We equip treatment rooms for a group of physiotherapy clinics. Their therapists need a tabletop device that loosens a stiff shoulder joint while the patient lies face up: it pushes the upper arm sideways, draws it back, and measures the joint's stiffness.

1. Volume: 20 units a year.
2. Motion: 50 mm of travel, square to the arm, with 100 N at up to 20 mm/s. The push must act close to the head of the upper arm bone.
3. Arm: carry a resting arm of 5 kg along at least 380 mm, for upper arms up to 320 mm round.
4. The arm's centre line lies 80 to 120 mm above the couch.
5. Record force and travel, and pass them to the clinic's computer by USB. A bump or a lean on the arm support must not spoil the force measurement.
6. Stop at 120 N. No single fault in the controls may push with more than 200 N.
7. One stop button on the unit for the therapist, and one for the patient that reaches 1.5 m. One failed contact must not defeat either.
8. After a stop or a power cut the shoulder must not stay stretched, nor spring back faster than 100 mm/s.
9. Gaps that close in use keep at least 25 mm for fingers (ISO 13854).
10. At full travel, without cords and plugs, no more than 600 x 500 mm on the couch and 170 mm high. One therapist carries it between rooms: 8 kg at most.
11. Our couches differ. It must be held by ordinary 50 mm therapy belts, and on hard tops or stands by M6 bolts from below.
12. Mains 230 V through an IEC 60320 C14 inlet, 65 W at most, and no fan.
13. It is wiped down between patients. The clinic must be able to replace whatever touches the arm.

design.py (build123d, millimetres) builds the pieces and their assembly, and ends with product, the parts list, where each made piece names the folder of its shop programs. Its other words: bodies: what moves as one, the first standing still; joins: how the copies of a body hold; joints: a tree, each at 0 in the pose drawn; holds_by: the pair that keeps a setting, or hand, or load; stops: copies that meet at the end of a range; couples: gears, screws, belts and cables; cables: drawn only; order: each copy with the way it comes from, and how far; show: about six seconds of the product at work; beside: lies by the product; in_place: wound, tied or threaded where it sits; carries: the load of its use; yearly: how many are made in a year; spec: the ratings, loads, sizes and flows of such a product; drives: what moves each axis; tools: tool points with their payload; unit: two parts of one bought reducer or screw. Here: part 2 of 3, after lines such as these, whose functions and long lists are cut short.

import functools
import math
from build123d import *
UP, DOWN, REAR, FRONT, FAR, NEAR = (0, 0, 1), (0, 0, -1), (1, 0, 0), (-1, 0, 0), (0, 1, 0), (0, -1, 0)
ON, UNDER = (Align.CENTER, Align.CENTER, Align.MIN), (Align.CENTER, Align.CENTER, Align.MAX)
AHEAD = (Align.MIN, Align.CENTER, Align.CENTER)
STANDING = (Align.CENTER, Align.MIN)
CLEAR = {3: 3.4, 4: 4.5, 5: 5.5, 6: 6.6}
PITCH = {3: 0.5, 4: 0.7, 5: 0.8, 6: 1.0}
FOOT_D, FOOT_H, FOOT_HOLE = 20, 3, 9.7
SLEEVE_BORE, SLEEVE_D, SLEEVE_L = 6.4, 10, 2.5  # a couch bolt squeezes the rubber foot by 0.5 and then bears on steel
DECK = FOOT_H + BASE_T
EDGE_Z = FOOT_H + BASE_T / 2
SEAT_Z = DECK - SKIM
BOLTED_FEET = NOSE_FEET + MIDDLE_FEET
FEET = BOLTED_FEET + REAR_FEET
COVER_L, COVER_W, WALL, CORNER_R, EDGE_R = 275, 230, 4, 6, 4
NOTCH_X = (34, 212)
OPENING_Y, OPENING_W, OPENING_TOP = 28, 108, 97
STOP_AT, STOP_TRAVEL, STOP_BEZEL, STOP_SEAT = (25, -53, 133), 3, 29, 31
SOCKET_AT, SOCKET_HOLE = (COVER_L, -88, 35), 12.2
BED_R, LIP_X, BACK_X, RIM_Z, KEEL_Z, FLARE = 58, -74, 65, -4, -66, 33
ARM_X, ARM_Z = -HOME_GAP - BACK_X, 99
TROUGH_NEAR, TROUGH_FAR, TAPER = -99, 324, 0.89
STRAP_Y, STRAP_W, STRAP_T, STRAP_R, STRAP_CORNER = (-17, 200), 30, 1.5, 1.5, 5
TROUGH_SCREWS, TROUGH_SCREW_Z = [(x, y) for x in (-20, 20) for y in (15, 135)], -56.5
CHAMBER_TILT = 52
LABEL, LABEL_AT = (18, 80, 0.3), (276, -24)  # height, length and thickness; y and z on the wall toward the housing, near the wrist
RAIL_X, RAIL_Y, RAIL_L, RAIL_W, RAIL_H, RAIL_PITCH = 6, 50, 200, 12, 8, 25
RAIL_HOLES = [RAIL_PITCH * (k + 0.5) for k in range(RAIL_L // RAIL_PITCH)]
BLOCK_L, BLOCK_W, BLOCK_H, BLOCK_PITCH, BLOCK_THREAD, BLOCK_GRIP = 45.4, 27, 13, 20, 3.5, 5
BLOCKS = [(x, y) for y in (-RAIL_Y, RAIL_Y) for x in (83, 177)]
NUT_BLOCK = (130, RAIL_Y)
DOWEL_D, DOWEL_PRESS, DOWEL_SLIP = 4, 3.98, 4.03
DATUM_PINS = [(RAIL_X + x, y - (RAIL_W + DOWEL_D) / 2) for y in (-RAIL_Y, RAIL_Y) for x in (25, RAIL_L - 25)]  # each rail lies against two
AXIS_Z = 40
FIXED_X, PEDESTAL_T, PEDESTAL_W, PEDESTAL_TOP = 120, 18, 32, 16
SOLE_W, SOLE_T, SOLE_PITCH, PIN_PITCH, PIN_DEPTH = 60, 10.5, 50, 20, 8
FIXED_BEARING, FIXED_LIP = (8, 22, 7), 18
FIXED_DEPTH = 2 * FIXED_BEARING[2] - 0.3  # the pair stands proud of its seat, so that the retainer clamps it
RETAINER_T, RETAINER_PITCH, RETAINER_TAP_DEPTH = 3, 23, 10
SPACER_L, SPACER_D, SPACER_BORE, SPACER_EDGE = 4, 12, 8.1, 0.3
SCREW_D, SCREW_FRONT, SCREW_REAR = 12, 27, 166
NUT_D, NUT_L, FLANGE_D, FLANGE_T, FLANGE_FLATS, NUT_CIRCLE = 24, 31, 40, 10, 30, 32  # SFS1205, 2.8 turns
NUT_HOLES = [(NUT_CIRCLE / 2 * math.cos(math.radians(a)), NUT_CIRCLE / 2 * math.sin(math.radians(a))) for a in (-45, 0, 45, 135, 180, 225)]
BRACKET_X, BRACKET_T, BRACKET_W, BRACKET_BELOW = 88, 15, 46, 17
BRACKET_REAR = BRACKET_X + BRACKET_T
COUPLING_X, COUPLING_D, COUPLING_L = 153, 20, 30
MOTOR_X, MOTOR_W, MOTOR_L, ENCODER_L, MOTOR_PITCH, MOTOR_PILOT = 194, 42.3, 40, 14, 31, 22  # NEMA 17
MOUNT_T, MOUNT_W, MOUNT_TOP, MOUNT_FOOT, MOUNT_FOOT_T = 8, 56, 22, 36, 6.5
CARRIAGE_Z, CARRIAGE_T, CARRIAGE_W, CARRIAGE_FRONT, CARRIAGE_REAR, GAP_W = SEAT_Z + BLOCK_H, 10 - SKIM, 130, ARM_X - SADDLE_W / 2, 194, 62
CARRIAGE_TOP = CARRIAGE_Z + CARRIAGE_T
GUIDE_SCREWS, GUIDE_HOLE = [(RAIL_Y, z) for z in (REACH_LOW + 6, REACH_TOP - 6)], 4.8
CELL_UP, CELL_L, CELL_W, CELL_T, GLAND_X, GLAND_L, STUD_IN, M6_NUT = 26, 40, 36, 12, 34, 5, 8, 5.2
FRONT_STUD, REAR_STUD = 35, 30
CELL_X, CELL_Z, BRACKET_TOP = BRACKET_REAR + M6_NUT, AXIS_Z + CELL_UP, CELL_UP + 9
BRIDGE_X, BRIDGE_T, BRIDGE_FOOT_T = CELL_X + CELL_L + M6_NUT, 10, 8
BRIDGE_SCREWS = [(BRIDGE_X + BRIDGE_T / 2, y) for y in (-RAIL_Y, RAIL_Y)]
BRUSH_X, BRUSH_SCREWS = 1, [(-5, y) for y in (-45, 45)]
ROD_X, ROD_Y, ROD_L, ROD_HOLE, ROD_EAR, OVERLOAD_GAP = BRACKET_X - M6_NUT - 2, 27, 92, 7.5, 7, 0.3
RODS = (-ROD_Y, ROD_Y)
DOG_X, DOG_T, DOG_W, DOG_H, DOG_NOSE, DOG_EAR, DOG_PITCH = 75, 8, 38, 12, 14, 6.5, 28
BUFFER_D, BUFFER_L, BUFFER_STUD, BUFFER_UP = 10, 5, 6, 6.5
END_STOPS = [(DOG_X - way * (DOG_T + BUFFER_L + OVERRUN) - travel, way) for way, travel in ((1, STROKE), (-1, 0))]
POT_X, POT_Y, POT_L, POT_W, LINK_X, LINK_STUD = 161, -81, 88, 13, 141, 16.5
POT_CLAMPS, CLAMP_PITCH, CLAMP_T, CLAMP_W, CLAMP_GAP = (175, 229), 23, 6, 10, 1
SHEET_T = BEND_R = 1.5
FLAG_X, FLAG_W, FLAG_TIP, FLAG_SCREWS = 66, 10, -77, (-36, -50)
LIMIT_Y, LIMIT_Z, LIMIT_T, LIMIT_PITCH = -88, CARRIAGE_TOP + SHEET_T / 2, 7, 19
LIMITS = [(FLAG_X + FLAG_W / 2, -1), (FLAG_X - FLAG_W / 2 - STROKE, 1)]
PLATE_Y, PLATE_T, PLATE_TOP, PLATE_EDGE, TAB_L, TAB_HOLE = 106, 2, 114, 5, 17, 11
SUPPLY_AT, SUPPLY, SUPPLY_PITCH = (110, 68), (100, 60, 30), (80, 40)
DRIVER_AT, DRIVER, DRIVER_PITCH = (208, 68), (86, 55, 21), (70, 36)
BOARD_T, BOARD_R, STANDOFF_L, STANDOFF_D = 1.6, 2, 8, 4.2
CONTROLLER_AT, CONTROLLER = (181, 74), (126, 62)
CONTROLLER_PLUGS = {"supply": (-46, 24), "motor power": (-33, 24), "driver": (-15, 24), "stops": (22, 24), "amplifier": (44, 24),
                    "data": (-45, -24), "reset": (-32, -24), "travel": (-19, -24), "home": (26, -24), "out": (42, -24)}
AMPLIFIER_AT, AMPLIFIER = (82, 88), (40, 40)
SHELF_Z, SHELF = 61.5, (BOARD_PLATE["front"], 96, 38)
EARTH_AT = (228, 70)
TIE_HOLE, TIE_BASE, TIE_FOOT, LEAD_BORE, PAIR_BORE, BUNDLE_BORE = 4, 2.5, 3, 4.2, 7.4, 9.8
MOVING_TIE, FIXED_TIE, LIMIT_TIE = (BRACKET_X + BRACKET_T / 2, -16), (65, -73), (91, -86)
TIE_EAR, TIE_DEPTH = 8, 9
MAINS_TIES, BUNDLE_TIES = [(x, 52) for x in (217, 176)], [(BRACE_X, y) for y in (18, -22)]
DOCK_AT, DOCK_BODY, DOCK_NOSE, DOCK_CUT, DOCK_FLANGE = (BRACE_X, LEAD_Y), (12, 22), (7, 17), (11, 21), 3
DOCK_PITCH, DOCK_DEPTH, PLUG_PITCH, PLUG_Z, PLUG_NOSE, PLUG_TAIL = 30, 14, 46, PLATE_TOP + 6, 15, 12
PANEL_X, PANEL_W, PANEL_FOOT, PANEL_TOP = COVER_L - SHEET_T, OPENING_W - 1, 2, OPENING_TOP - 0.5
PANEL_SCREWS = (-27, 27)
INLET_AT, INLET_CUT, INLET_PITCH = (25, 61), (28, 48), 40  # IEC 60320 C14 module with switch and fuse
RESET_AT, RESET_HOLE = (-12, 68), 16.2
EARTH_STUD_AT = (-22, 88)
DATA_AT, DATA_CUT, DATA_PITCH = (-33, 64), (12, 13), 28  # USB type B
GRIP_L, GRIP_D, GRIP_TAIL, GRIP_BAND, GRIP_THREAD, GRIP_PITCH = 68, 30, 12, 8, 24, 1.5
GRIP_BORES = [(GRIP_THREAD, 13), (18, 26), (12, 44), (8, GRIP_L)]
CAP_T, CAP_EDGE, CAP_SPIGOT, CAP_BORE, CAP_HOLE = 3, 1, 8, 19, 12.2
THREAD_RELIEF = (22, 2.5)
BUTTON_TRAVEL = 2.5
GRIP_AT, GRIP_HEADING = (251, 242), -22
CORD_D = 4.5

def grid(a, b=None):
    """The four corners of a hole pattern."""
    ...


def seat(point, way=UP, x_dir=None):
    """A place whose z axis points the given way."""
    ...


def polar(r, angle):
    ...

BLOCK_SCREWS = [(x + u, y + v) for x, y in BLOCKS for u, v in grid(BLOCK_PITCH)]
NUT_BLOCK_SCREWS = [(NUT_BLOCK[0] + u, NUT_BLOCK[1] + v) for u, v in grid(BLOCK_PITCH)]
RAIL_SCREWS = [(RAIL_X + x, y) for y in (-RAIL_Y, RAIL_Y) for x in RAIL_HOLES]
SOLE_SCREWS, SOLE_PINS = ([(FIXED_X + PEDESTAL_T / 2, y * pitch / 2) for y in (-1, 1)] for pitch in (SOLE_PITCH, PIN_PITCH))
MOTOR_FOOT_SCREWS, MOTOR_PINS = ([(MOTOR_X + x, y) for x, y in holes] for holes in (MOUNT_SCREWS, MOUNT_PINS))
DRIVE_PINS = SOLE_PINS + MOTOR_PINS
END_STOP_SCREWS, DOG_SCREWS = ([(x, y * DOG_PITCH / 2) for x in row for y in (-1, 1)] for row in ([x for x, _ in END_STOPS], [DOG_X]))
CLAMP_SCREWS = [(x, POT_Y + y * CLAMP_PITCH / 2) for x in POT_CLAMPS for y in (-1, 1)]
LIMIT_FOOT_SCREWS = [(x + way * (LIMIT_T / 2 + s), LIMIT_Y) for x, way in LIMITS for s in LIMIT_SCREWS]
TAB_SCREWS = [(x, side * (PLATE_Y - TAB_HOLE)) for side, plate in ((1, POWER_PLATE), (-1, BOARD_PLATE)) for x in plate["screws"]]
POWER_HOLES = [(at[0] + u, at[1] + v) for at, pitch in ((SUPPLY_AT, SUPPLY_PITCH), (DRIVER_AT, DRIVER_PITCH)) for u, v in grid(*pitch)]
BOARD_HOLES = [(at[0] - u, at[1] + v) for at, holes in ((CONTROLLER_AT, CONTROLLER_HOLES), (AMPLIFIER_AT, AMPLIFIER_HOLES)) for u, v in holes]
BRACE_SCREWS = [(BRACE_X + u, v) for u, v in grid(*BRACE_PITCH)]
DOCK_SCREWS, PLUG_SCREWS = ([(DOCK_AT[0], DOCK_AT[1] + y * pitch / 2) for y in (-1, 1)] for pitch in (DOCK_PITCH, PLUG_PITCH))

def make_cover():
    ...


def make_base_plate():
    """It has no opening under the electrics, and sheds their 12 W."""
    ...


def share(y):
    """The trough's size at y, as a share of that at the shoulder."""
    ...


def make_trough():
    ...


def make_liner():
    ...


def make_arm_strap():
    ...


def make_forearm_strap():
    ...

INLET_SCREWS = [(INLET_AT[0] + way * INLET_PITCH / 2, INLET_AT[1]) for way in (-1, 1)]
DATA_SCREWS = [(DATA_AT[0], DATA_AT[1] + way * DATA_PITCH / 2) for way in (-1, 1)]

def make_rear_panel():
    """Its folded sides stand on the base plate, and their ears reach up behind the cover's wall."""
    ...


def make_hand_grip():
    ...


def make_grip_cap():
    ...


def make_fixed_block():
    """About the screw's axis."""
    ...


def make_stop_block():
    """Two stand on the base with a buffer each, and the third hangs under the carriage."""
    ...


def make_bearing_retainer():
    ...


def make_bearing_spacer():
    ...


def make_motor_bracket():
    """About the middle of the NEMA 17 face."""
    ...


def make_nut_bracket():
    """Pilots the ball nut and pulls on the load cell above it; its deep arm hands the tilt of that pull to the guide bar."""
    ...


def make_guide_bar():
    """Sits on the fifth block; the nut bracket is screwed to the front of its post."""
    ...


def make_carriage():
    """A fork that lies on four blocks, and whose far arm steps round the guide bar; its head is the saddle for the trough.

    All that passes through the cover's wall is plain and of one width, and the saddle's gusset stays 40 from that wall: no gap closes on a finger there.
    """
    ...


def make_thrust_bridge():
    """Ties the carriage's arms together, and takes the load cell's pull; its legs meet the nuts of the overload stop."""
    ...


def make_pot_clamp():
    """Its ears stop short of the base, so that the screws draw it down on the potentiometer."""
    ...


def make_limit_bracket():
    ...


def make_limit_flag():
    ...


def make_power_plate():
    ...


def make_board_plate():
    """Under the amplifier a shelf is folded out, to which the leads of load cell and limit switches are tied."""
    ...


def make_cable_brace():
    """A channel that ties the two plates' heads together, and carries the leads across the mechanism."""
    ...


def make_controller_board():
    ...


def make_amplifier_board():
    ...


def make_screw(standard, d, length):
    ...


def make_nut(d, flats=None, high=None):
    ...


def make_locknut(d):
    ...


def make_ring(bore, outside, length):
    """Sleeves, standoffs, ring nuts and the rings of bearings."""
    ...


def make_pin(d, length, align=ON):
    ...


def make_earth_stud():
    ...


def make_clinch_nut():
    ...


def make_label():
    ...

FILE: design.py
def make_foot():
    with BuildPart() as foot:
        Cone(0.42 * FOOT_D, FOOT_D / 2, FOOT_H, align=UNDER)
        Hole(FOOT_HOLE / 2)
    return foot.part


WASHER_T, LUG_T, LUG_R, LUG_L = 0.5, 0.8, 2.1, 15


def make_toothed_washer():
    """As the screw flattens it."""
    with BuildPart() as washer:
        with BuildSketch():
            Circle(4)
            Circle(2.15, mode=Mode.SUBTRACT)
            with PolarLocations(4, 10):
                Rectangle(1.8, 0.7, mode=Mode.SUBTRACT)
        extrude(amount=WASHER_T)
    return washer.part


def make_lug():
    with BuildPart() as lug:
        Cylinder(4, LUG_T, align=ON)
        Box(9, 4, LUG_T, align=(Align.MIN, Align.CENTER, Align.MIN))
        with Locations(seat((LUG_L, 0, LUG_R), REAR)):
            Cylinder(LUG_R, 8, align=UNDER)
        Hole(2.15)
    return lug.part


# ---------------------------------------------------------------- bought units of the drive

def rail_section(play=0.0):
    with BuildSketch() as section:
        Rectangle(RAIL_W + 2 * play, RAIL_H + play, align=STANDING)
        with Locations([(side * RAIL_W / 2, 5.6) for side in (-1, 1)]):
            Circle(1.3 - play, mode=Mode.SUBTRACT)
    return section.sketch


RAIL_SEAT = 3.5


@functools.cache
def make_rail():
    section = rail_section()
    with BuildPart() as rail:
        with BuildSketch(Plane.YZ):
            add(section)
        extrude(amount=RAIL_L)
        with Locations([(x, 0, RAIL_H) for x in RAIL_HOLES]):
            CounterBoreHole(1.75, 3, RAIL_H - RAIL_SEAT)
    return rail.part


@functools.cache
def make_guide_block():
    channel = rail_section(0.04)
    with BuildPart() as block:
        with Locations((0, 0, 3)):
            Box(32.4, BLOCK_W, BLOCK_H - 3, align=ON)
            Box(BLOCK_L, BLOCK_W - 0.6, BLOCK_H - 3.5, align=ON)  # end caps with wipers
        with BuildSketch(Plane.YZ):
            add(channel)
        extrude(amount=BLOCK_L, both=True, mode=Mode.SUBTRACT)
        with Locations([(x, y, BLOCK_H) for x, y in grid(BLOCK_PITCH)]):
            Hole(1.5, BLOCK_THREAD)
    return block.part


FIXED_SEAT = FIXED_X + PEDESTAL_T - FIXED_DEPTH
RETAINER_X = FIXED_SEAT + 2 * FIXED_BEARING[2]
LOCKNUT_X = RETAINER_X + SPACER_L
THREAD_END = COUPLING_X - 0.5
SCREW_STEPS = [(SCREW_D, SCREW_FRONT), (8, FIXED_SEAT), (6, THREAD_END), (0, SCREW_REAR)]


def make_ball_screw():
    with BuildPart() as screw:
        for (d, start), (_, end) in zip(SCREW_STEPS, SCREW_STEPS[1:]):
            with Locations((0, 0, start)):
                Cylinder(d / 2, end - start, align=ON)
        rims = screw.edges().filter_by(GeomType.CIRCLE).sort_by(Axis.Z)
        chamfer([rims[0], rims[-1]], 0.4)
    return screw.part


def make_ball_nut():
    with BuildPart() as nut:
        with BuildSketch():
            Circle(FLANGE_D / 2)
            Rectangle(FLANGE_D, FLANGE_FLATS, mode=Mode.INTERSECT)
            with Locations(NUT_HOLES):
                Circle(CLEAR[4] / 2, mode=Mode.SUBTRACT)
        extrude(amount=FLANGE_T)
        Cylinder(NUT_D / 2, NUT_L - FLANGE_T, align=UNDER)
        chamfer(nut.edges().sort_by(Axis.Z)[0], 0.5)
        Hole(SCREW_D / 2 + 0.04)
    return nut.part


HUB_SCREWS = [(6, 2.5, z) for z in (4, COUPLING_L - 4)]


def make_coupling():
    with BuildPart() as coupling:
        Cylinder(COUPLING_D / 2, COUPLING_L, align=ON)
        chamfer(coupling.edges().filter_by(GeomType.CIRCLE), 0.5)
        for z, way, bore in ((0, DOWN, 6), (COUPLING_L, UP, 5)):
            with Locations(seat((0, 0, z), way, REAR)):
                Hole(bore / 2, 14)
                Box(COUPLING_D, 1, 9, align=(Align.MIN, Align.CENTER, Align.MAX), mode=Mode.SUBTRACT)
                with Locations((0, 0, -9)):
                    Box(COUPLING_D, COUPLING_D, 0.8, align=(Align.MIN, Align.CENTER, Align.MIN), mode=Mode.SUBTRACT)
        with Locations([seat(at, FAR) for at in HUB_SCREWS]):
            Cylinder(2.45, 8, align=ON, mode=Mode.SUBTRACT)
            Hole(1.4, 2.5)
            Hole(1.25, 12)
        with Locations((0, 0, COUPLING_L / 2)):
            with PolarLocations(COUPLING_D / 2, 4, start_angle=45):
                Box(1, 3.5, 9, mode=Mode.SUBTRACT)
    return coupling.part


MOTOR_SOCKETS, MOTOR_PLUG_H, MOTOR_THREAD = (-22, -MOTOR_L - 4), 13, 4.5


def make_motor_stator():
    with BuildPart() as motor:
        for start, end, corner in ((0, 8, 3), (8, MOTOR_L - 8, 5.5), (MOTOR_L - 8, MOTOR_L, 3), (MOTOR_L, MOTOR_L + ENCODER_L, 6)):
            with BuildSketch(Plane.XY.offset(-start)) as square:
                Rectangle(MOTOR_W, MOTOR_W)
                chamfer(square.vertices(), corner)
            extrude(amount=start - end)
        Cylinder(MOTOR_PILOT / 2, 2, align=ON)
        with Locations([(0, MOTOR_W / 2, z) for z in MOTOR_SOCKETS]):
            Box(15, 10, 7)
            Box(13, MOTOR_PLUG_H, 5, align=(Align.CENTER, Align.MIN, Align.CENTER))  # its keyed plug
        with Locations(grid(MOTOR_PITCH)):
            Hole(1.5, MOTOR_THREAD)
        with Locations((0, 0, 2)):
            Hole(2.53, MOTOR_L + 14)
        with Locations((0, 0, -7)):
            Cylinder(12.8, MOTOR_L - 14, align=UNDER, mode=Mode.SUBTRACT)
    return motor.part


def make_motor_rotor():
    with BuildPart() as rotor:
        Cylinder(2.5, 24, align=ON)
        chamfer(rotor.edges().sort_by(Axis.Z)[-1], 0.4)
        with Locations((2, 0, 9)):
            Box(2, 6, 16, align=(Align.MIN, Align.CENTER, Align.MIN), mode=Mode.SUBTRACT)
        Cylinder(2.5, MOTOR_L + 10, align=UNDER)
        with Locations((0, 0, -7.05)):
            Cylinder(12.5, MOTOR_L - 14.1, align=UNDER)
    return rotor.part


def make_load_cell():
    with BuildPart() as cell:
        Box(CELL_L, CELL_W, CELL_T, align=AHEAD)
        for x, side in ((12, 1), (CELL_L - 12, -1)):
            with Locations((x, side * 5, 0)):
                Box(2, CELL_W - 6, CELL_T, mode=Mode.SUBTRACT)
        with Locations([seat((CELL_L / 2, 0, side * CELL_T / 2), (0, 0, side)) for side in (-1, 1)]):
            Hole(5, 2)
        with Locations(seat((0, 0, 0), FRONT), seat((CELL_L, 0, 0), REAR)):
            Hole(3, STUD_IN + 2)
        with Locations(seat((GLAND_X, -CELL_W / 2, 0), NEAR)):
            Cylinder(3, GLAND_L, align=ON)
    return cell.part


def make_buffer():
    with BuildPart() as buffer:
        Cylinder(BUFFER_D / 2, BUFFER_L, align=ON)
        fillet(buffer.edges().sort_by(Axis.Z)[-1], 1)
        Cylinder(2, BUFFER_STUD, align=UNDER)
    return buffer.part


def make_pot_body():
    with BuildPart() as pot:
        Box(POT_L, POT_W, POT_W, align=AHEAD)
        chamfer(pot.edges().filter_by(Axis.X), 1)
        with Locations(seat((0, 0, 0), FRONT)):
            Hole(2.04, POT_L - 8)
        with Locations((POT_L - 6, 0, POT_W / 2)):
            Cylinder(3, 4, align=ON)
    return pot.part


def make_pot_rod():
    """With its ball link, about the middle of the ball; the ball's stud stands up through the carriage."""
    shoulder = CARRIAGE_Z - DECK - POT_W / 2
    with BuildPart() as rod:
        Cylinder(5, 8)
        fillet(rod.edges().filter_by(GeomType.CIRCLE), 2)
        with Locations(seat((0, 0, 0), REAR)):
            Cylinder(2.8, 14, align=ON)
            Cylinder(2, POT_X - LINK_X + POT_L - 14, align=ON)
        with BuildSketch(Plane.XY.offset(shoulder)):
            RegularPolygon(3.5, 6, major_radius=False)
        extrude(amount=-2)
        Cylinder(2, shoulder + LINK_STUD, align=ON)
    return rod.part


def make_limit_switch():
    with BuildPart() as switch:
        Box(LIMIT_T, 8, 25.4)
        Box(LIMIT_T, 18, 13.4, align=(Align.CENTER, Align.MIN, Align.CENTER))
        with Locations((0, 9, 0)):
            Box(LIMIT_T, 10, 5, align=(Align.CENTER, Align.MIN, Align.CENTER), mode=Mode.SUBTRACT)
        with Locations([seat((0, 0, way * LIMIT_PITCH / 2), REAR) for way in (-1, 1)]):
            Hole(1.6)
    return switch.part


def make_brush_strip():
    with BuildPart() as brush:
        Box(4, CARRIAGE_W, 5, align=ON)
        Box(2, CARRIAGE_W, CARRIAGE_Z - DECK - 0.2, align=ON)
        Box(10, CARRIAGE_W, SHEET_T, align=(Align.MAX, Align.CENTER, Align.MIN))
        with Locations([(x - BRUSH_X, y) for x, y in BRUSH_SCREWS]):
            Hole(CLEAR[3] / 2)
    return brush.part


# ---------------------------------------------------------------- bought electrical units

TERMINAL_UP, TERMINAL_H = 22, 8
SUPPLY_TERMINALS = {"plus": 6, "minus": 14, "earth": 26, "neutral": 34, "live": 42}
DRIVER_TERMINALS = {"signals": -32, "power": -20, "motor": -6, "encoder": 6}


def cased_unit(size, pitch, terminals):
    """A closed, ribbed metal case with four M3 threads in its back and a terminal block on its face."""
    with BuildPart() as unit:
        Box(*size, align=ON)
        fillet(unit.edges().filter_by(Axis.Y).group_by(Axis.Z)[-1], 1.5)
        with Locations((0, -7, size[2])):
            with GridLocations(7, 0, int(size[0] / 7) - 1, 1):
                Box(3, size[1] - 26, 4, mode=Mode.SUBTRACT)
        first, last = min(terminals.values()), max(terminals.values())
        with Locations(((first + last) / 2, TERMINAL_UP, size[2])):
            Box(last - first + 10, 10, TERMINAL_H, align=ON)
        with Locations([seat((x, TERMINAL_UP + 5, size[2] + TERMINAL_H / 2), FAR) for x in terminals.values()]):
            Hole(2.4, 1.5)
        with Locations([seat((x, y, 0), DOWN) for x, y in grid(*pitch)]):
            Hole(1.5, 6)
    return unit.part


def make_supply():
    return cased_unit(SUPPLY, SUPPLY_PITCH, SUPPLY_TERMINALS)


def make_driver():
    return cased_unit(DRIVER, DRIVER_PITCH, DRIVER_TERMINALS)


INLET_DEPTH, INLET_FLANGE, ROCKER_UP, INLET_TABS = 26, 2.5, 15, {"live": (8, 14), "neutral": (-8, 14), "earth": (0, -14)}


def make_inlet():
    with BuildPart() as inlet:
        with BuildSketch():
            RectangleRounded(31, 58, 2)
            SlotCenterToCenter(INLET_PITCH, 8)
            with GridLocations(INLET_PITCH, 0, 2, 1):
                Circle(CLEAR[3] / 2, mode=Mode.SUBTRACT)
        extrude(amount=INLET_FLANGE)
        with BuildSketch():
            RectangleRounded(INLET_CUT[0] - 0.4, INLET_CUT[1] - 0.4, 1)
        extrude(amount=-INLET_DEPTH)
        with BuildSketch(Plane.XY.offset(INLET_FLANGE)) as mouth:
            with Locations((0, -13)):
                Rectangle(24, 16.5)
            chamfer(mouth.vertices().group_by(Axis.Y)[-1], 4)
            with Locations((-7, -15), (7, -15), (0, -11)):
                Rectangle(2, 4, mode=Mode.SUBTRACT)
        extrude(amount=-17, mode=Mode.SUBTRACT)
        with Locations((0, 2, INLET_FLANGE)):
            Box(24, 8, 1.5, align=ON)  # fuse drawer
        with Locations((0, ROCKER_UP, INLET_FLANGE)):
            Box(21, 14, 6, align=UNDER, mode=Mode.SUBTRACT)
        with Locations([(x, y, -INLET_DEPTH) for x, y in INLET_TABS.values()]):
            Box(0.8, 4.8, 6, align=UNDER)
    return inlet.part


def make_rocker():
    with BuildPart() as rocker:
        with BuildSketch(Plane.XZ):
            Polygon((-10.3, -6), (10.3, -6), (10.3, 1), (0, 2), (-10.3, 4.5), align=None)
        extrude(amount=6.8, both=True)
    return rocker.part


DATA_DEPTH = 24


def make_data_socket():
    with BuildPart() as socket:
        with BuildSketch():
            SlotCenterToCenter(DATA_PITCH, 9, rotation=90)
        extrude(amount=-6)
        Box(14, 16, DATA_DEPTH, align=UNDER)
        Box(DATA_CUT[0] - 0.8, DATA_CUT[1] - 0.8, SHEET_T, align=ON)
        with BuildSketch(Plane.XY.offset(SHEET_T)) as mouth:
            Rectangle(8.5, 7.8)
            chamfer(mouth.vertices().group_by(Axis.Y)[-1], 1.4)
            Rectangle(5.6, 3.2, mode=Mode.SUBTRACT)
        extrude(amount=-9, mode=Mode.SUBTRACT)
        with GridLocations(0, DATA_PITCH, 1, 2):
            Hole(1.5)
    return socket.part


def switch_barrel(bezel, high, thread, depth, stem, travel, contacts=2):
    """The fixed part of a push button: its bezel on z = 0, and the room in which the plunger's collar travels."""
    with BuildPart() as barrel:
        Cylinder(bezel / 2, high, align=ON)
        chamfer(barrel.edges().sort_by(Axis.Z)[-1], 0.7)
        Cylinder(thread / 2, depth, align=UNDER)
        with Locations((0, 0, -depth)):
            with GridLocations(thread / 3, thread / 3, 2, contacts):
                Box(0.6, 2.8, 4, align=UNDER)
        Cylinder(stem / 2 + 0.05, high, align=ON, mode=Mode.SUBTRACT)
        Cylinder(stem / 2 + 1.05, travel + 6, align=UNDER, mode=Mode.SUBTRACT)
    return barrel.part


def switch_plunger(stem, rise, head, high, edge):
    with BuildPart() as plunger:
        Cylinder(stem / 2 + 1, 6, align=UNDER)
        Cylinder(stem / 2, rise, align=ON)
        with BuildSketch(Plane.XZ) as dome:
            with BuildLine():
                Polyline((0, rise + high), (0, rise), (head / 2, rise), (head / 2, rise + 0.75 * high))
                TangentArc((0, rise + high), (head / 2, rise + 0.75 * high), tangent=(1, 0))
            make_face()
            fillet(dome.vertices().group_by(Axis.X)[-1].sort_by(Axis.Y)[-1], edge)
        revolve(axis=Axis.Z)
    return plunger.part


STOP_DEPTH, BUTTON_DEPTH, RESET_DEPTH = 28, 14, 18


def make_stop_switch():
    barrel = switch_barrel(STOP_BEZEL, 2.5, 22, STOP_DEPTH, 14, STOP_TRAVEL)
    with BuildPart() as switch:
        add(barrel)
        with Locations((11, 0, 0)):
            Box(3, 2.6, 3, align=UNDER)  # the key that takes the twist of releasing
    return switch.part


def make_stop_mushroom():
    return switch_plunger(14, 2.5 + STOP_TRAVEL + 0.2, 31, 11, 5)


def make_hand_switch():
    return switch_barrel(19, 4, 12, BUTTON_DEPTH, 7, BUTTON_TRAVEL)


def make_hand_button():
    return switch_plunger(7, 4 + BUTTON_TRAVEL + 0.2, 13, 6, 1.5)


def make_reset_switch():
    return switch_barrel(19, 4, 16, RESET_DEPTH, 10, 1.5, contacts=1)


def make_reset_button():
    return switch_plunger(10, 5.7, 13, 3, 1)


SOCKET_FLANGE, SOCKET_DEPTH, PLUG_L = 2, 13, 21


def make_socket():
    with BuildPart() as socket:
        Cylinder(8.5, SOCKET_FLANGE, align=ON)
        Cylinder(6, SOCKET_FLANGE + 5, align=ON)
        Cylinder(6, SOCKET_DEPTH - 4, align=UNDER)
        with GridLocations(3.5, 3.5, 2, 2):
            Cylinder(0.8, SOCKET_DEPTH, align=UNDER)
    return socket.part


def make_plug():
    with BuildPart() as plug:
        Cylinder(7.5, 7.5, align=ON)
        chamfer(plug.edges().filter_by(GeomType.CIRCLE), 0.6)
        with Locations((0, 0, 3.75)):
            with PolarLocations(7.7, 20):
                Cylinder(0.55, 5, mode=Mode.SUBTRACT)
        for d, length in ((12, 15), (10.5, PLUG_L)):
            Cylinder(d / 2, length, align=ON)
        with Locations((0, 0, PLUG_L - 3)):
            Box(14, 5, 4)  # the cord's clamp
        Cylinder(6, 5, align=ON, mode=Mode.SUBTRACT)
        with Locations((0, 0, PLUG_L)):
            Hole(CORD_D / 2 + 0.1, 8)
    return plug.part


def make_cord_bush():
    """Moulded on the cord: its flange takes a pull on the step in the grip's bore, and its barb snaps out behind the tail."""
    step = GRIP_L - GRIP_BORES[-2][1]
    with BuildPart() as bush:
        Cylinder(GRIP_BORES[-1][0] / 2, step, align=ON)
        with Locations((0, 0, step)):
            Cylinder(GRIP_BORES[-2][0] / 2 - 0.2, 5, align=ON)
        Cone(3.2, 4.6, 4, align=UNDER)
        Hole(CORD_D / 2)
    return bush.part


@functools.cache
def make_tie(bore, screwed=False):
    """A tie, drawn shut about x; its mount has an ear for a screw, or a split arrowhead that snaps through the sheet."""
    with BuildPart() as tie:
        Box(8, 8, TIE_BASE, align=ON)
        with Locations(seat((0, 0, TIE_FOOT + bore / 2), REAR)):
            Cylinder(bore / 2 + 1.2, 3.6)
            Hole(bore / 2)
        if screwed:
            with Locations((0, TIE_EAR, 0)):
                Box(8, TIE_EAR, TIE_BASE, align=ON)
                Hole(CLEAR[3] / 2)
        else:
            Cylinder(TIE_HOLE / 2 - 0.1, PLATE_T, align=UNDER)
            with Locations((0, 0, -PLATE_T)):
                Cone(TIE_HOLE / 2 - 0.6, TIE_HOLE / 2 + 0.4, 3, align=UNDER)
            Box(1.4, 8, 8, align=UNDER, mode=Mode.SUBTRACT)
    return tie.part


def make_dock_socket():
    """Hangs under the brace, with a funnel for the plug's nose."""
    with BuildPart() as socket:
        Box(*DOCK_BODY, DOCK_DEPTH, align=UNDER)
        with BuildSketch():
            SlotCenterToCenter(DOCK_PITCH, 8, rotation=90)
        extrude(amount=-DOCK_FLANGE)
        Box(DOCK_NOSE[0] + 0.4, DOCK_NOSE[1] + 0.4, 10, align=UNDER, mode=Mode.SUBTRACT)
        chamfer(socket.faces().sort_by(Axis.Z)[-1].inner_wires()[0].edges(), 1.2)
        with GridLocations(0, DOCK_PITCH, 1, 2):
            Hole(1.5)
    return socket.part


def make_dock_plug():
    with BuildPart() as plug:
        with BuildSketch():
            SlotCenterToCenter(PLUG_PITCH, 8, rotation=90)
            with GridLocations(0, PLUG_PITCH, 1, 2):
                Circle(CLEAR[3] / 2, mode=Mode.SUBTRACT)
        extrude(amount=DOCK_FLANGE)
        Box(*DOCK_BODY, DOCK_FLANGE + PLUG_TAIL, align=ON)
        Box(*DOCK_NOSE, PLUG_NOSE, align=UNDER)
        chamfer(plug.faces().sort_by(Axis.Z)[0].edges(), 1.5)
    return plug.part


# ---------------------------------------------------------------- where things stand

ARM = Location((ARM_X, 0, ARM_Z))
GRIP_TILT = math.degrees(math.atan2((GRIP_D - GRIP_TAIL) / 2, GRIP_L - GRIP_BAND))
GRIP_WAY = Vector(*polar(math.cos(math.radians(GRIP_TILT)), GRIP_HEADING), math.sin(math.radians(GRIP_TILT)))
GRIP_START = Vector(*GRIP_AT, GRIP_TAIL / 2 * math.cos(math.radians(GRIP_TILT)))
PLATE_FACE = PLATE_Y - PLATE_T
BOARD_Y = STANDOFF_L - PLATE_Y
CELL_TIES = [seat((*MOVING_TIE, AXIS_Z + BRACKET_TOP), UP, REAR), seat((*FIXED_TIE, SHELF_Z + PLATE_T), UP, REAR)]
PAIR_TIES = [seat((*at, z), DOWN, REAR) for at, z in zip([*MAINS_TIES, LIMIT_TIE], (PLATE_TOP - PLATE_T, PLATE_TOP, SHELF_Z))]
BRACE_TIES = [seat((*at, PLATE_TOP), DOWN, FAR) for at in BUNDLE_TIES]


def on_axis(x, way=REAR, y=0, z=0):
    return seat((x, y, AXIS_Z + z), way, FAR)


def on_panel(at, out=SHEET_T, way=REAR):
    return seat((PANEL_X + out, OPENING_Y + at[0], at[1]), way, FAR)


def on_grip(along):
    return seat(GRIP_START + GRIP_WAY * along, GRIP_WAY)


def flat(points, z):
    return [Location((x, y, z)) for x, y in points]


LIMIT_BOLTS = [(x, way, LIMIT_Z + up * LIMIT_PITCH / 2) for x, way in LIMITS for up in (-1, 1)]

if __name__ == "__main__":
    cap, button, pan = (functools.partial(make_screw, standard) for standard in ("ISO4762", "ISO7380", "ISO7045"))
    foot, buffer, limit_switch, clinch_nut, lug, toothed_washer = make_foot(), make_buffer(), make_limit_switch(), make_clinch_nut(), make_lug(), make_toothed_washer()
    assembly = Compound(children=[
        Location() * make_base_plate(),  # Base plate-1
        *[place * foot for place in flat(FEET, FOOT_H)],  # Foot
        *[place * make_ring(SLEEVE_BORE, SLEEVE_D, SLEEVE_L) for place in flat(BOLTED_FEET, FOOT_H - SLEEVE_L)],  # Foot sleeve
        *[place * make_pin(DOWEL_D, 8) for place in flat(DATUM_PINS, FOOT_H)],  # Datum pin
        *[place * make_pin(DOWEL_D, 12) for place in flat(DRIVE_PINS, FOOT_H)],  # Drive dowel
        *[Location((RAIL_X, y, SEAT_Z)) * make_rail() for y in (-RAIL_Y, RAIL_Y)],  # Rail
        *[place * cap(3, 8) for place in flat(RAIL_SCREWS, SEAT_Z + RAIL_SEAT)],  # Rail screw
        *[place * make_guide_block() for place in flat(BLOCKS + [NUT_BLOCK], SEAT_Z)],  # Guide block
        *[place * make_stop_block() for place in [Location((x, 0, SEAT_Z)) for x, _ in END_STOPS] + [seat((DOG_X, 0, CARRIAGE_Z), DOWN, REAR)]],  # Stop block
        *[place * cap(4, 12) for place in flat(END_STOP_SCREWS, SEAT_Z + DOG_EAR) + [seat((x, y, CARRIAGE_Z - DOG_EAR), DOWN) for x, y in DOG_SCREWS]],  # Stop block screw
        *[seat((x + way * DOG_T / 2, 0, SEAT_Z + BUFFER_UP), (way, 0, 0)) * buffer for x, way in END_STOPS],  # Buffer
        Location((BRUSH_X, 0, DECK)) * make_brush_strip(),  # Brush strip-1
        *[place * cap(3, 6) for place in flat(BRUSH_SCREWS, DECK + SHEET_T)],  # Brush screw
        Location((POT_X, POT_Y, DECK + POT_W / 2)) * make_pot_body(),  # Potentiometer-1
        Location((LINK_X, POT_Y, DECK + POT_W / 2)) * make_pot_rod(),  # Potentiometer rod-1
        *[Location((x, POT_Y, DECK)) * make_pot_clamp() for x in POT_CLAMPS],  # Potentiometer clamp
        *[place * cap(3, 10) for place in flat(CLAMP_SCREWS, DECK + CLAMP_T)],  # Clamp screw
        Location((0, 0, CARRIAGE_Z)) * make_carriage(),  # Carriage-1
        Location((*NUT_BLOCK, CARRIAGE_Z)) * make_guide_bar(),  # Guide bar-1
        *[place * cap(3, 8) for place in flat(BLOCK_SCREWS + NUT_BLOCK_SCREWS, CARRIAGE_Z + BLOCK_GRIP)],  # Block screw
        Location((LINK_X, POT_Y, CARRIAGE_TOP)) * make_locknut(4),  # Link nut-1
        on_axis(0) * make_ball_screw(),  # Ball screw-1
        on_axis(BRACKET_REAR) * make_ball_nut(),  # Ball nut-1
        Location((BRACKET_X, 0, AXIS_Z)) * make_nut_bracket(),  # Nut bracket-1
        *[on_axis(BRACKET_REAR + FLANGE_T, REAR, y, z) * button(4, 16) for y, z in NUT_HOLES],  # Flange screw
        *[on_axis(BRACKET_X, FRONT, y, z) * cap(4, 25) for y, z in GUIDE_SCREWS],  # Guide bar screw
        Location((FIXED_X, 0, AXIS_Z)) * make_fixed_block(),  # Fixed bearing block-1
        *[on_axis(FIXED_SEAT + k * FIXED_BEARING[2]) * make_ring(13.1, *FIXED_BEARING[1:]) for k in (0, 1)],  # Thrust bearing outer ring
        *[on_axis(FIXED_SEAT + k * FIXED_BEARING[2]) * make_ring(FIXED_BEARING[0], 13, FIXED_BEARING[2]) for k in (0, 1)],  # Thrust bearing inner ring
        on_axis(RETAINER_X) * make_bearing_retainer(),  # Bearing retainer-1
        *[on_axis(RETAINER_X + RETAINER_T, REAR, y, z) * cap(3, 10) for y, z in grid(RETAINER_PITCH)],  # Retainer screw
        on_axis(RETAINER_X) * make_bearing_spacer(),  # Bearing spacer-1
        on_axis(LOCKNUT_X) * make_locknut(8),  # Locknut-1
        *[place * cap(5, 16) for place in flat(SOLE_SCREWS, SEAT_Z + SOLE_T)],  # Bearing block screw
        on_axis(COUPLING_X) * make_coupling(),  # Coupling-1
        *[on_axis(COUPLING_X) * seat(at, FAR) * cap(2.5, 8) for at in HUB_SCREWS],  # Coupling screw
        Location((MOTOR_X, 0, AXIS_Z)) * make_motor_bracket(),  # Motor bracket-1
        on_axis(MOTOR_X, FRONT) * Rotation(0, 0, 180) * make_motor_stator(),  # Motor stator-1
        on_axis(MOTOR_X, FRONT) * make_motor_rotor(),  # Motor rotor-1
        *[on_axis(MOTOR_X - MOUNT_T, FRONT, y, z) * cap(3, 12) for y, z in grid(MOTOR_PITCH)],  # Motor screw
        *[place * cap(5, 12) for place in flat(MOTOR_FOOT_SCREWS, SEAT_Z + MOUNT_FOOT_T)],  # Motor bracket screw
        Location((CELL_X, 0, CELL_Z)) * make_load_cell(),  # Load cell-1
        on_axis(CELL_X + STUD_IN, REAR, 0, CELL_UP) * make_pin(6, FRONT_STUD, UNDER),  # Front cell stud-1
        on_axis(CELL_X + CELL_L - STUD_IN, FRONT, 0, CELL_UP) * make_pin(6, REAR_STUD, UNDER),  # Rear cell stud-1
        *[on_axis(x, REAR, 0, CELL_UP) * make_nut(6) for x in (BRACKET_X - M6_NUT, BRACKET_REAR, CELL_X + CELL_L, BRIDGE_X + BRIDGE_T)],  # Cell nut
        Location((BRIDGE_X, 0, CARRIAGE_TOP)) * make_thrust_bridge(),  # Thrust bridge-1
        *[place * cap(5, 16) for place in flat(BRIDGE_SCREWS, CARRIAGE_TOP + BRIDGE_FOOT_T)],  # Bridge screw
        *[on_axis(ROD_X, FRONT, y) * make_pin(6, ROD_L, UNDER) for y in RODS],  # Overload rod
        *[on_axis(BRACKET_X, FRONT, y) * make_nut(6) for y in RODS],  # Rod nut
        *[on_axis(x, way, y) * make_locknut(6) for x, way in ((BRIDGE_X - OVERLOAD_GAP, FRONT), (BRIDGE_X + BRIDGE_T + OVERLOAD_GAP, REAR)) for y in RODS],  # Overload nut
        CELL_TIES[0] * make_tie(LEAD_BORE, screwed=True),  # Tie mount-1
        CELL_TIES[0] * Location((0, TIE_EAR, TIE_BASE)) * cap(3, 8),  # Tie mount screw-1
        Location((FLAG_X, 0, CARRIAGE_TOP)) * make_limit_flag(),  # Limit flag-1

        *[Location((FLAG_X, y, CARRIAGE_TOP + SHEET_T)) * cap(3, 8) for y in FLAG_SCREWS],  # Flag screw
        *[seat((x + way * LIMIT_T / 2, LIMIT_Y, DECK), UP, (way, 0, 0)) * make_limit_bracket() for x, way in LIMITS],  # Limit bracket
        *[Location((x, LIMIT_Y, LIMIT_Z)) * limit_switch for x, _ in LIMITS],  # Limit switch
        *[seat((x - way * LIMIT_T / 2, LIMIT_Y, z), (-way, 0, 0)) * pan(3, 12) for x, way, z in LIMIT_BOLTS],  # Limit switch screw
        *[seat((x + way * (LIMIT_T / 2 + SHEET_T), LIMIT_Y, z), (way, 0, 0)) * make_nut(3) for x, way, z in LIMIT_BOLTS],  # Limit switch nut
        *[place * cap(3, 6) for place in flat(LIMIT_FOOT_SCREWS, DECK + SHEET_T)],  # Limit bracket screw
        Location() * make_power_plate(),  # Power plate-1
        seat((SUPPLY_AT[0], PLATE_FACE, SUPPLY_AT[1]), NEAR, REAR) * make_supply(),  # Power supply-1
        seat((DRIVER_AT[0], PLATE_FACE, DRIVER_AT[1]), NEAR, REAR) * make_driver(),  # Motor driver-1
        *[seat((x, PLATE_Y, z), FAR) * pan(3, 6) for x, z in POWER_HOLES],  # Case screw
        Location() * make_board_plate(),  # Board plate-1
        *[seat((x, -PLATE_Y, z), FAR) * make_ring(3, STANDOFF_D, STANDOFF_L) for x, z in BOARD_HOLES],  # Standoff
        seat((CONTROLLER_AT[0], BOARD_Y, CONTROLLER_AT[1]), FAR, FRONT) * make_controller_board(),  # Controller board-1
        seat((AMPLIFIER_AT[0], BOARD_Y, AMPLIFIER_AT[1]), FAR, FRONT) * make_amplifier_board(),  # Amplifier board-1
        *[seat((x, BOARD_Y + BOARD_T, z), FAR) * pan(3, 6) for x, z in BOARD_HOLES],  # Board screw
        *[place * cap(4, 8) for place in flat(TAB_SCREWS, DECK + PLATE_T)],  # Plate screw
        Location((0, 0, PLATE_TOP)) * make_cable_brace(),  # Cable brace-1
        Location((*DOCK_AT, PLATE_TOP)) * make_dock_socket(),  # Cover socket-1
        *[place * pan(3, 6) for place in flat(BRACE_SCREWS + DOCK_SCREWS, PLATE_TOP + PLATE_T)],  # Brace screw
        CELL_TIES[1] * make_tie(LEAD_BORE),  # Lead tie-1
        *[place * make_tie(PAIR_BORE) for place in PAIR_TIES],  # Wire tie
        *[place * make_tie(BUNDLE_BORE) for place in BRACE_TIES],  # Harness tie
        Location((*EARTH_AT, DECK)) * toothed_washer,  # Toothed washer-1
        Location((*EARTH_AT, DECK + WASHER_T), -90) * lug,  # Earth lug-1
        Location((*EARTH_AT, DECK + WASHER_T + LUG_T)) * pan(4, 6),  # Earth screw-1
        Location((PANEL_X, OPENING_Y, 0)) * make_rear_panel(),  # Rear panel-1
        *[on_panel((y, EDGE_Z)) * button(3, 8) for y in PANEL_SCREWS],  # Panel screw
        *[place * clinch_nut for place in [on_panel(at, 0, FRONT) for at in INLET_SCREWS] + [seat((x, y, PLATE_TOP - PLATE_T), DOWN) for x, y in BRACE_SCREWS]],  # Clinch nut
        on_panel(INLET_AT) * make_inlet(),  # Mains inlet-1
        on_panel((INLET_AT[0], INLET_AT[1] + ROCKER_UP), SHEET_T + INLET_FLANGE) * make_rocker(),  # Mains rocker-1
        *[on_panel(at, SHEET_T + INLET_FLANGE) * button(3, 6) for at in INLET_SCREWS],  # Inlet screw
        on_panel(DATA_AT, 0) * make_data_socket(),  # Data socket-1
        *[on_panel(at) * button(3, 6) for at in DATA_SCREWS],  # Data socket screw
        on_panel(RESET_AT) * make_reset_switch(),  # Reset switch-1
        on_panel(RESET_AT) * make_reset_button(),  # Reset button-1
        on_panel(RESET_AT, 0, FRONT) * make_nut(16, 18, 3),  # Reset switch nut-1
        on_panel(EARTH_STUD_AT) * make_earth_stud(),  # Earth stud-1
        on_panel(EARTH_STUD_AT, 0, FRONT) * lug,  # Earth lug-2
        on_panel(EARTH_STUD_AT, -LUG_T, FRONT) * toothed_washer,  # Toothed washer-2
        on_panel(EARTH_STUD_AT, -WASHER_T - LUG_T, FRONT) * make_nut(4),  # Earth nut-1
        Location() * make_cover(),  # Cover-1
        *[seat((x, side * (COVER_W / 2 - 2), EDGE_Z), (0, side, 0)) * button(3, 10) for side in (-1, 1) for x in NOTCH_X],  # Cover screw
        Location((*DOCK_AT, PLUG_Z)) * make_dock_plug(),  # Cover plug-1
        *[seat((x, y, PLUG_Z), DOWN) * pan(2.9, 9.5) for x, y in PLUG_SCREWS],  # Cover plug screw
        Location(STOP_AT) * make_stop_switch(),  # Stop switch-1
        Location(STOP_AT) * make_stop_mushroom(),  # Stop mushroom-1
        Location(STOP_AT) * Location((0, 0, -WALL - 8)) * make_ring(22, 28, 6),  # Stop switch nut-1
        seat(SOCKET_AT, REAR, FAR) * make_socket(),  # Hand switch socket-1
        seat(SOCKET_AT, REAR, FAR) * Location((0, 0, -WALL - 2.5)) * make_nut(12, 14, 2.5),  # Socket nut-1
        seat(SOCKET_AT, REAR, FAR) * Location((0, 0, SOCKET_FLANGE)) * make_plug(),  # Hand switch plug-1
        ARM * Rotation(-CHAMBER_TILT, 0, 0) * make_trough(),  # Trough-1
        *[ARM * place * make_screw("ISO10642", 5, 20) for place in flat(TROUGH_SCREWS, TROUGH_SCREW_Z)],  # Trough screw
        ARM * make_liner(),  # Liner-1
        ARM * seat((BACK_X * share(LABEL_AT[0]), *LABEL_AT), (1, BACK_X * (1 - TAPER) / (TROUGH_FAR - TROUGH_NEAR), 0), UP) * make_label(),  # Warning label-1
        ARM * Location((0, STRAP_Y[0], 0)) * make_arm_strap(),  # Arm strap-1
        ARM * Location((0, STRAP_Y[1], 0)) * make_forearm_strap(),  # Forearm strap-1
        on_grip(0) * make_hand_grip(),  # Hand grip-1
        on_grip(0) * make_cord_bush(),  # Cord bush-1
        on_grip(GRIP_L) * make_grip_cap(),  # Grip cap-1
        on_grip(GRIP_L + CAP_T) * make_hand_switch(),  # Hand switch-1
        on_grip(GRIP_L + CAP_T) * make_hand_button(),  # Hand button-1
        on_grip(GRIP_L - 2.5) * make_nut(12, 14, 2.5),  # Hand switch nut-1
    ])


# ---------------------------------------------------------------- the product

def copies(name, count, first=1):
    return [f"{name}-{k}" for k in range(first, first + count)]


def made(name, material, finish, **more):
    return {name: {"folder": name.lower().replace(" ", "_"), "material": material, "finish": finish, **more}}


def unit(name, finish, material, grams, *threads):
    return {"bought": name, "finish": finish, "material": material, "grams": grams, **({"threads": list(threads)} if threads else {})}


def thread(male, d, start, end, pitch=None):
    return {"male": male, "d": d, "pitch": pitch or PITCH[d], "from": start, "to": end}


def along_z(male, d, pitch, start, end):
    return thread(male, d, (0, 0, start), (0, 0, end), pitch)


def put(names, way=UP, travel=120):
    return {"put": names if isinstance(names, list) else [names], "from": list(way), "travel": travel}


def swung(names, *path):
    return {"put": names if isinstance(names, list) else [names], "path": [list(move) for move in path]}


def group(name, first, *steps):
    return {"group": name, "steps": [{"put": first if isinstance(first, list) else [first]}, *steps]}


def cable(d, finish, *points):
    """A point is (place, way), on the frame, or (body, place, way)."""
    return {"d": d, "finish": finish, "through": [[p[0] if len(p) == 3 else "frame", list(p[-2]), list(Vector(p[-1]).normalized())] for p in points]}


PLUG_H = 8


def plug_at(name, at=CONTROLLER_AT, plugs=CONTROLLER_PLUGS):
    return (at[0] - plugs[name][0], BOARD_Y + BOARD_T + PLUG_H, at[1] + plugs[name][1])


def terminal(name):
    at, size, places = (SUPPLY_AT, SUPPLY, SUPPLY_TERMINALS) if name in SUPPLY_TERMINALS else (DRIVER_AT, DRIVER, DRIVER_TERMINALS)
    return (at[0] + places[name], PLATE_FACE - size[2] - TERMINAL_H, at[1] + TERMINAL_UP)


def behind_panel(at, depth, shift=(0, 0)):
    return (COVER_L - depth, OPENING_Y + at[0] + shift[0], at[1] + shift[1])


def inlet_tab(name):
    return behind_panel(INLET_AT, INLET_DEPTH + 6, INLET_TABS[name])


def in_tie(place, bore, across=0, up=0):
    """A point in a tie's eye, beside its middle."""
    return (place * Location((0, across, TIE_FOOT + bore / 2 + up))).position


def motor_plug(k):
    return (MOTOR_X - MOTOR_SOCKETS[k], 0, AXIS_Z + MOTOR_W / 2 + MOTOR_PLUG_H)


def along_mains(across, up):
    return [(in_tie(tie, PAIR_BORE, across, up), FRONT) for tie in PAIR_TIES[:2]]


def under_brace(across, up):
    return [(in_tie(tie, BUNDLE_BORE, across, up), NEAR) for tie in BRACE_TIES]


def cord_on_table(points):
    """Each point's way is that from the point before it to the one after."""
    return [(p, Vector(b) - Vector(a)) for a, p, b in zip(points, points[1:], points[2:])]


BASE_LUG, PANEL_LUG = (EARTH_AT[0], EARTH_AT[1] - LUG_L, DECK + WASHER_T + LUG_R), behind_panel(EARTH_STUD_AT, SHEET_T + LUG_R, (LUG_L, 0))
CORD = [(SOCKET_AT[0] + SOCKET_FLANGE + PLUG_L, *SOCKET_AT[1:]), (324, -88, 30), (360, -82, 13), (392, -72, 3), (419, -56, 2.5), (445, -21, 2.5), (467, 27, 2.5), (469, 75, 2.5),
        (454, 116, 2.5), (420, 150, 2.5), (365, 174, 5), (336, 184, 7), (303, 200, 3), (262, 222, 3), (236, 237, 7), (208, 268, 3), (191, 314, 2.5), (194, 353, 2.5), (215, 382, 2.5), (252, 392, 2.5),
        (283, 383, 2.5), (301, 354, 2.5), (298, 319, 2.5), (272, 281, 2.5), (238, 247, 2.5), (240, 198, 2.5), (264, 163, 2.5), (295, 152, 2.5), (325, 163, 2.5), (351, 198, 2.5),
        (367, 245, 2.5), (363, 296, 2.5), (334, 347, 2.5), (286, 384, 7), (239, 381, 7), (211, 350, 3), (205, 308, 6), (219, 267, 9), GRIP_START - GRIP_WAY * 4]

ALUMINIUM, SHEET, ANODISED, WHITE = "aluminium 6061-T6", "aluminium 5052-H32", "anodised aluminium", "#f1efe9 paint"
GUIDE, BALL_SCREW, MOTOR = "MGN12H linear guide, 200 mm rail", "SFS1205 ball screw 12 x 5, one end machined", "NEMA 17 closed-loop stepper motor 24 V 1.7 A 0.4 N m, 1.5 Ohm, 2.8 mH, with encoder"
THRUST, POT = "708 angular-contact ball bearing 8x22x7, sealed", "linear potentiometer 5 kOhm, 60 mm, with ball link"
STOP, HAND = "22 mm emergency stop switch, twist release, two normally closed contacts, 24 V 3 A", "12 mm push switch, two normally closed contacts, 24 V 1 A"
RESET, INLET = "16 mm push switch, normally open, 24 V 1 A", "IEC C14 mains inlet 250 V with two-pole switch and T2A fuse"
SCREWS = {"ISO4762 M2.5x8": ["Coupling screw"], "ISO4762 M3x6": ["Brush screw", "Limit bracket screw"], "ISO4762 M3x8": ["Rail screw", "Block screw", "Flag screw", "Tie mount screw"], "ISO4762 M3x10": ["Retainer screw", "Clamp screw"],
          "ISO4762 M3x12": ["Motor screw"], "ISO4762 M4x8": ["Plate screw"], "ISO4762 M4x12": ["Stop block screw"], "ISO4762 M4x25": ["Guide bar screw"], "ISO4762 M5x12": ["Motor bracket screw"],
          "ISO4762 M5x16": ["Bearing block screw", "Bridge screw"], "ISO7380 M3x6": ["Inlet screw"],
          "ISO7380 M4x16": ["Flange screw"], "ISO7045 M3x6": ["Case screw", "Board screw", "Brace screw"], "ISO7045 M3x12": ["Limit switch screw"], "ISO7045 M4x6": ["Earth screw"],
          "ISO10642 M5x20": ["Trough screw"], "ISO4032 M3": ["Limit switch nut"], "ISO4032 M4": ["Earth nut"], "ISO10511 M4": ["Link nut"], "ISO4032 M6": ["Cell nut", "Rod nut"], "ISO7040 M6": ["Overload nut"], "ISO10511 M8x1": ["Locknut"],
          f"ROD M6x{FRONT_STUD}": ["Front cell stud"], f"ROD M6x{REAR_STUD}": ["Rear cell stud"], f"ROD M6x{ROD_L}": ["Overload rod"], "ISO2338 4x8": ["Datum pin"], "ISO2338 4x12": ["Drive dowel"],
          "STANDOFF M3x8": ["Standoff"], "CLINCH M3": ["Clinch nut"], "TAPPING 2.9x9.5": ["Cover plug screw"]}
WEBBING, STRAPS = "#e6e2df fabric", ["Arm strap-1", "Forearm strap-1"]
ALONG_GRIP, BACK_GRIP = tuple(GRIP_WAY), tuple(-GRIP_WAY)

product = {
    "name": "Shoulder mobilisation robot",
    "yearly": 20,
    "pieces": {
        **made("Base plate", ALUMINIUM, "#5e5753 anodised aluminium"),
        **made("Cover", "PA12", WHITE), **made("Trough", "PA12", WHITE),
        **made("Liner", "foam", "#0a7fc8 foam"), **made("Arm strap", "fabric", WEBBING, flexible=True), **made("Forearm strap", "fabric", WEBBING, flexible=True),
        **made("Rear panel", "steel DC01", "#343c3e paint"),
        **made("Hand grip", "acetal (POM)", "white plastic", threads=[along_z(False, GRIP_THREAD, GRIP_PITCH, GRIP_L, GRIP_L - 10)]),
        **made("Grip cap", "acetal (POM)", "white plastic", threads=[along_z(True, GRIP_THREAD, GRIP_PITCH, -THREAD_RELIEF[1], -CAP_SPIGOT)]),
        **made("Carriage", ALUMINIUM, ANODISED), **made("Nut bracket", ALUMINIUM, ANODISED), **made("Guide bar", ALUMINIUM, ANODISED),
        **made("Thrust bridge", ALUMINIUM, ANODISED), **made("Fixed bearing block", ALUMINIUM, ANODISED), **made("Stop block", ALUMINIUM, "aluminium"),
        **made("Motor bracket", ALUMINIUM, ANODISED), **made("Bearing retainer", ALUMINIUM, "aluminium"), **made("Bearing spacer", "stainless steel 303", "stainless steel"),
        **made("Power plate", SHEET, "aluminium"), **made("Board plate", SHEET, "aluminium"), **made("Limit bracket", SHEET, "aluminium"), **made("Limit flag", SHEET, "aluminium"),
        **made("Cable brace", SHEET, "aluminium"), **made("Potentiometer clamp", "PA12", "light grey plastic"), **made("Controller board", "FR4", "green"), **made("Amplifier board", "FR4", "green"),
        **{name: {"bought": size} for size, names in SCREWS.items() for name in names},
        "Cover screw": {"bought": "ISO7380 M3x10", "finish": "blackened steel"},
        "Panel screw": {"bought": "ISO7380 M3x8", "finish": "zinc steel"}, "Data socket screw": {"bought": "ISO7380 M3x6", "finish": "zinc steel"},
        "Earth stud": {"bought": "ISO4017 M4x8", "finish": "brass"},
        "Foot": unit("self-adhesive rubber ring foot 20 x 3, for a 10 mm sleeve", "black rubber", "rubber", 0.7),
        "Foot sleeve": unit("steel spacer 10 x 6.4 x 2.5", "zinc steel", "steel", 0.9),
        "Warning label": unit("self-adhesive polycarbonate label 80 x 18, back-printed: Tips over! Strap or bolt down before use", "#e8b21c plastic", "PC", 0.5),
        "Rail": unit(GUIDE, "steel", "steel", 130),
        "Guide block": unit(GUIDE, "steel", "steel", 54, *[thread(False, 3, (x, y, BLOCK_H), (x, y, BLOCK_H - BLOCK_THREAD)) for x, y in grid(BLOCK_PITCH)]),
        "Ball screw": unit(BALL_SCREW, "steel", "steel", 95, along_z(True, 8, 1, THREAD_END, LOCKNUT_X - 2)),
        "Ball nut": unit(BALL_SCREW, "steel", "steel", 115),
        "Thrust bearing outer ring": unit(THRUST, "steel", "steel", 8), "Thrust bearing inner ring": unit(THRUST, "steel", "steel", 4),
        "Coupling": unit("clamping jaw coupling 20 x 30, bores 5 and 6, 3 N m", "aluminium", "aluminium", 20, *[thread(False, 2.5, (x, -0.5, z), (x, -7, z), 0.45) for x, _, z in HUB_SCREWS]),
        "Motor stator": unit(MOTOR, "black paint", "steel", 260, *[thread(False, 3, (x, y, 0), (x, y, -MOTOR_THREAD)) for x, y in grid(MOTOR_PITCH)]),
        "Motor rotor": unit(MOTOR, "steel", "steel", 70),
        "Load cell": unit("S-beam load cell 200 N, 2 mV/V, M6", "aluminium", "aluminium", 45, *[thread(False, 6, (x, 0, 0), (x + way * (STUD_IN + 2), 0, 0)) for x, way in ((0, 1), (CELL_L, -1))]),
        "Buffer": unit("rubber buffer 10 x 5, 70 Shore A, with M4 stud", "black rubber", "rubber", 1.5, along_z(True, 4, 0.7, 0, -BUFFER_STUD)),
        "Potentiometer": unit(POT, "#27384d paint", "aluminium", 35), "Potentiometer rod": unit(POT, "steel", "stainless steel", 12, along_z(True, 4, 0.7, CARRIAGE_Z - DECK - POT_W / 2 + LINK_STUD, CARRIAGE_Z - DECK)),
        "Limit switch": unit("slotted photo limit switch 5 V 20 mA, 5 mm slot", "black plastic", "PBT", 4),
        "Brush strip": unit("nylon brush strip 13 x 130 in a flanged holder", "black plastic", "PA6", 9),
        "Power supply": unit("medical power supply 230 V to 24 V 65 W, fused, in a closed metal case", "aluminium", "aluminium", 210, *[thread(False, 3, (x, y, 0), (x, y, 6)) for x, y in grid(*SUPPLY_PITCH)]),
        "Motor driver": unit("closed-loop stepper driver 24 V (48 V at most), regenerative, 1 A a phase at most", "black paint", "aluminium", 120, *[thread(False, 3, (x, y, 0), (x, y, 6)) for x, y in grid(*DRIVER_PITCH)]),
        "Mains inlet": unit(INLET, "black plastic", "PA6", 55), "Mains rocker": unit(INLET, "#7a1216 plastic", "PC", 2),
        "Data socket": unit("isolated USB-B panel socket with serial converter, 5 V", "dark grey plastic", "PBT", 12, *[thread(False, 3, (0, y, 0), (0, y, -6)) for y in (-DATA_PITCH / 2, DATA_PITCH / 2)]),
        "Reset switch": unit(RESET, "chrome", "PA6", 7, along_z(True, 16, 1, 0, -10)), "Reset button": unit(RESET, "#3a0d10 plastic", "PA6", 1),
        "Reset switch nut": unit("panel nut M16 x 1", "steel", "brass", 2, along_z(False, 16, 1, 0, 3)),
        "Stop switch": unit(STOP, "#2a1012 plastic", "PA6", 20, along_z(True, 22, 1, 0, -16)), "Stop mushroom": unit(STOP, "#a3122a plastic", "PC", 8),
        "Stop switch nut": unit("panel ring nut M22 x 1", "black plastic", "PA6", 2, along_z(False, 22, 1, 0, 6)),
        "Hand switch": unit(HAND, "black plastic", "PA6", 4, along_z(True, 12, 1, 0, -9)), "Hand button": unit(HAND, "#8d1420 plastic", "PA6", 1),
        "Hand switch nut": unit("panel nut M12 x 1", "steel", "brass", 1.5, along_z(False, 12, 1, 0, 2.5)),
        "Socket nut": unit("panel nut M12 x 1", "brass", "brass", 1.5, along_z(False, 12, 1, 0, 2.5)),
        "Hand switch socket": unit("GX12 keyed panel socket, 4 poles, 5 A", "brass", "brass", 6, along_z(True, 12, 1, 0, 4 - SOCKET_DEPTH), along_z(True, 12, 1, SOCKET_FLANGE + 5, SOCKET_FLANGE)),
        "Hand switch plug": unit("GX12 keyed plug with cord clamp, 4 poles, 5 A", "brass", "brass", 11, along_z(False, 12, 1, 0, 5)),
        "Cord bush": unit("strain relief, moulded on the 4.5 mm cord, for an 8 mm hole", "white plastic", "rubber", 1.5),
        "Toothed washer": unit("toothed lock washer DIN 6797 A M4", "zinc steel", "spring steel", 0.11),
        "Earth lug": unit("crimp ring terminal M4", "tin", "copper", 1),
        "Tie mount": unit("cable tie with mounting ear for M3", "white plastic", "PA6", 0.6),
        **{name: unit("push-mount cable tie with arrowhead for a 4 mm hole in 2 mm sheet", "white plastic", "PA6", 0.6) for name in ("Lead tie", "Wire tie", "Harness tie")},
        "Cover socket": unit("blind-mate drawer socket with floating insert, 8 poles, 24 V 3 A", "black plastic", "PBT", 5,
                             *[thread(False, 3, (0, y, 0), (0, y, -DOCK_FLANGE)) for y in (-DOCK_PITCH / 2, DOCK_PITCH / 2)]),
        "Cover plug": unit("blind-mate drawer plug, 8 poles, 24 V 3 A", "black plastic", "PBT", 7),
    },
    "bodies": {
        "frame": ["Base plate-1"],
        "carriage": ["Carriage-1", "Guide bar-1", "Nut bracket-1", "Ball nut-1", "Load cell-1", "Thrust bridge-1", "Limit flag-1", "Link nut-1", "Potentiometer rod-1", "Tie mount-1", "Tie mount screw-1",
                     "Trough-1", "Liner-1", "Warning label-1", *STRAPS, *copies("Guide block", 5), *copies("Block screw", 20), *copies("Overload rod", 2), *copies("Rod nut", 2), *copies("Overload nut", 4),
                     *copies("Flange screw", 6), *copies("Guide bar screw", 2), "Front cell stud-1", "Rear cell stud-1", *copies("Cell nut", 4), *copies("Bridge screw", 2), *copies("Flag screw", 2),
                     *copies("Trough screw", 4), "Stop block-3", *copies("Stop block screw", 2, 5)],
        "screw": ["Ball screw-1", "Motor rotor-1", "Coupling-1", "Locknut-1", "Bearing spacer-1", *copies("Coupling screw", 2), *copies("Thrust bearing inner ring", 2)],
        "stop mushroom": ["Stop mushroom-1"],
        "hand button": ["Hand button-1"],
    },
    "joins": [
        *[[name, "Base plate-1", "glue"] for name in copies("Foot", 6)],
        *[[sleeve, foot, "press"] for sleeve, foot in zip(copies("Foot sleeve", 4), copies("Foot", 4))],
        *[[name, "Base plate-1", "press"] for name in copies("Datum pin", 4) + copies("Drive dowel", 4)],
        *[[name, "Board plate-1", "press"] for name in copies("Standoff", 10)],
        *[[name, sheet, "press"] for name, sheet in zip(copies("Clinch nut", 6), ["Rear panel-1"] * 2 + ["Board plate-1", "Power plate-1"] * 2)],
        *[[name, "Cable brace-1", "snap"] for name in ["Wire tie-2", *copies("Harness tie", 2)]],
        ["Lead tie-1", "Board plate-1", "snap"], ["Wire tie-1", "Power plate-1", "snap"], ["Wire tie-3", "Board plate-1", "snap"],
        ["Coupling-1", "Ball screw-1", "clamp"], ["Coupling-1", "Motor rotor-1", "clamp"],
        *[[name, "Potentiometer-1", "clamp"] for name in copies("Potentiometer clamp", 2)],
        ["Liner-1", "Trough-1", "glue"],  # by its adhesive backing, and peeled off to be changed
        ["Warning label-1", "Trough-1", "glue"],
        *[[name, "Trough-1", "tie"] for name in STRAPS],  # looped round the bars and closed by hook and loop
        ["Cord bush-1", "Hand grip-1", "snap"],
    ],
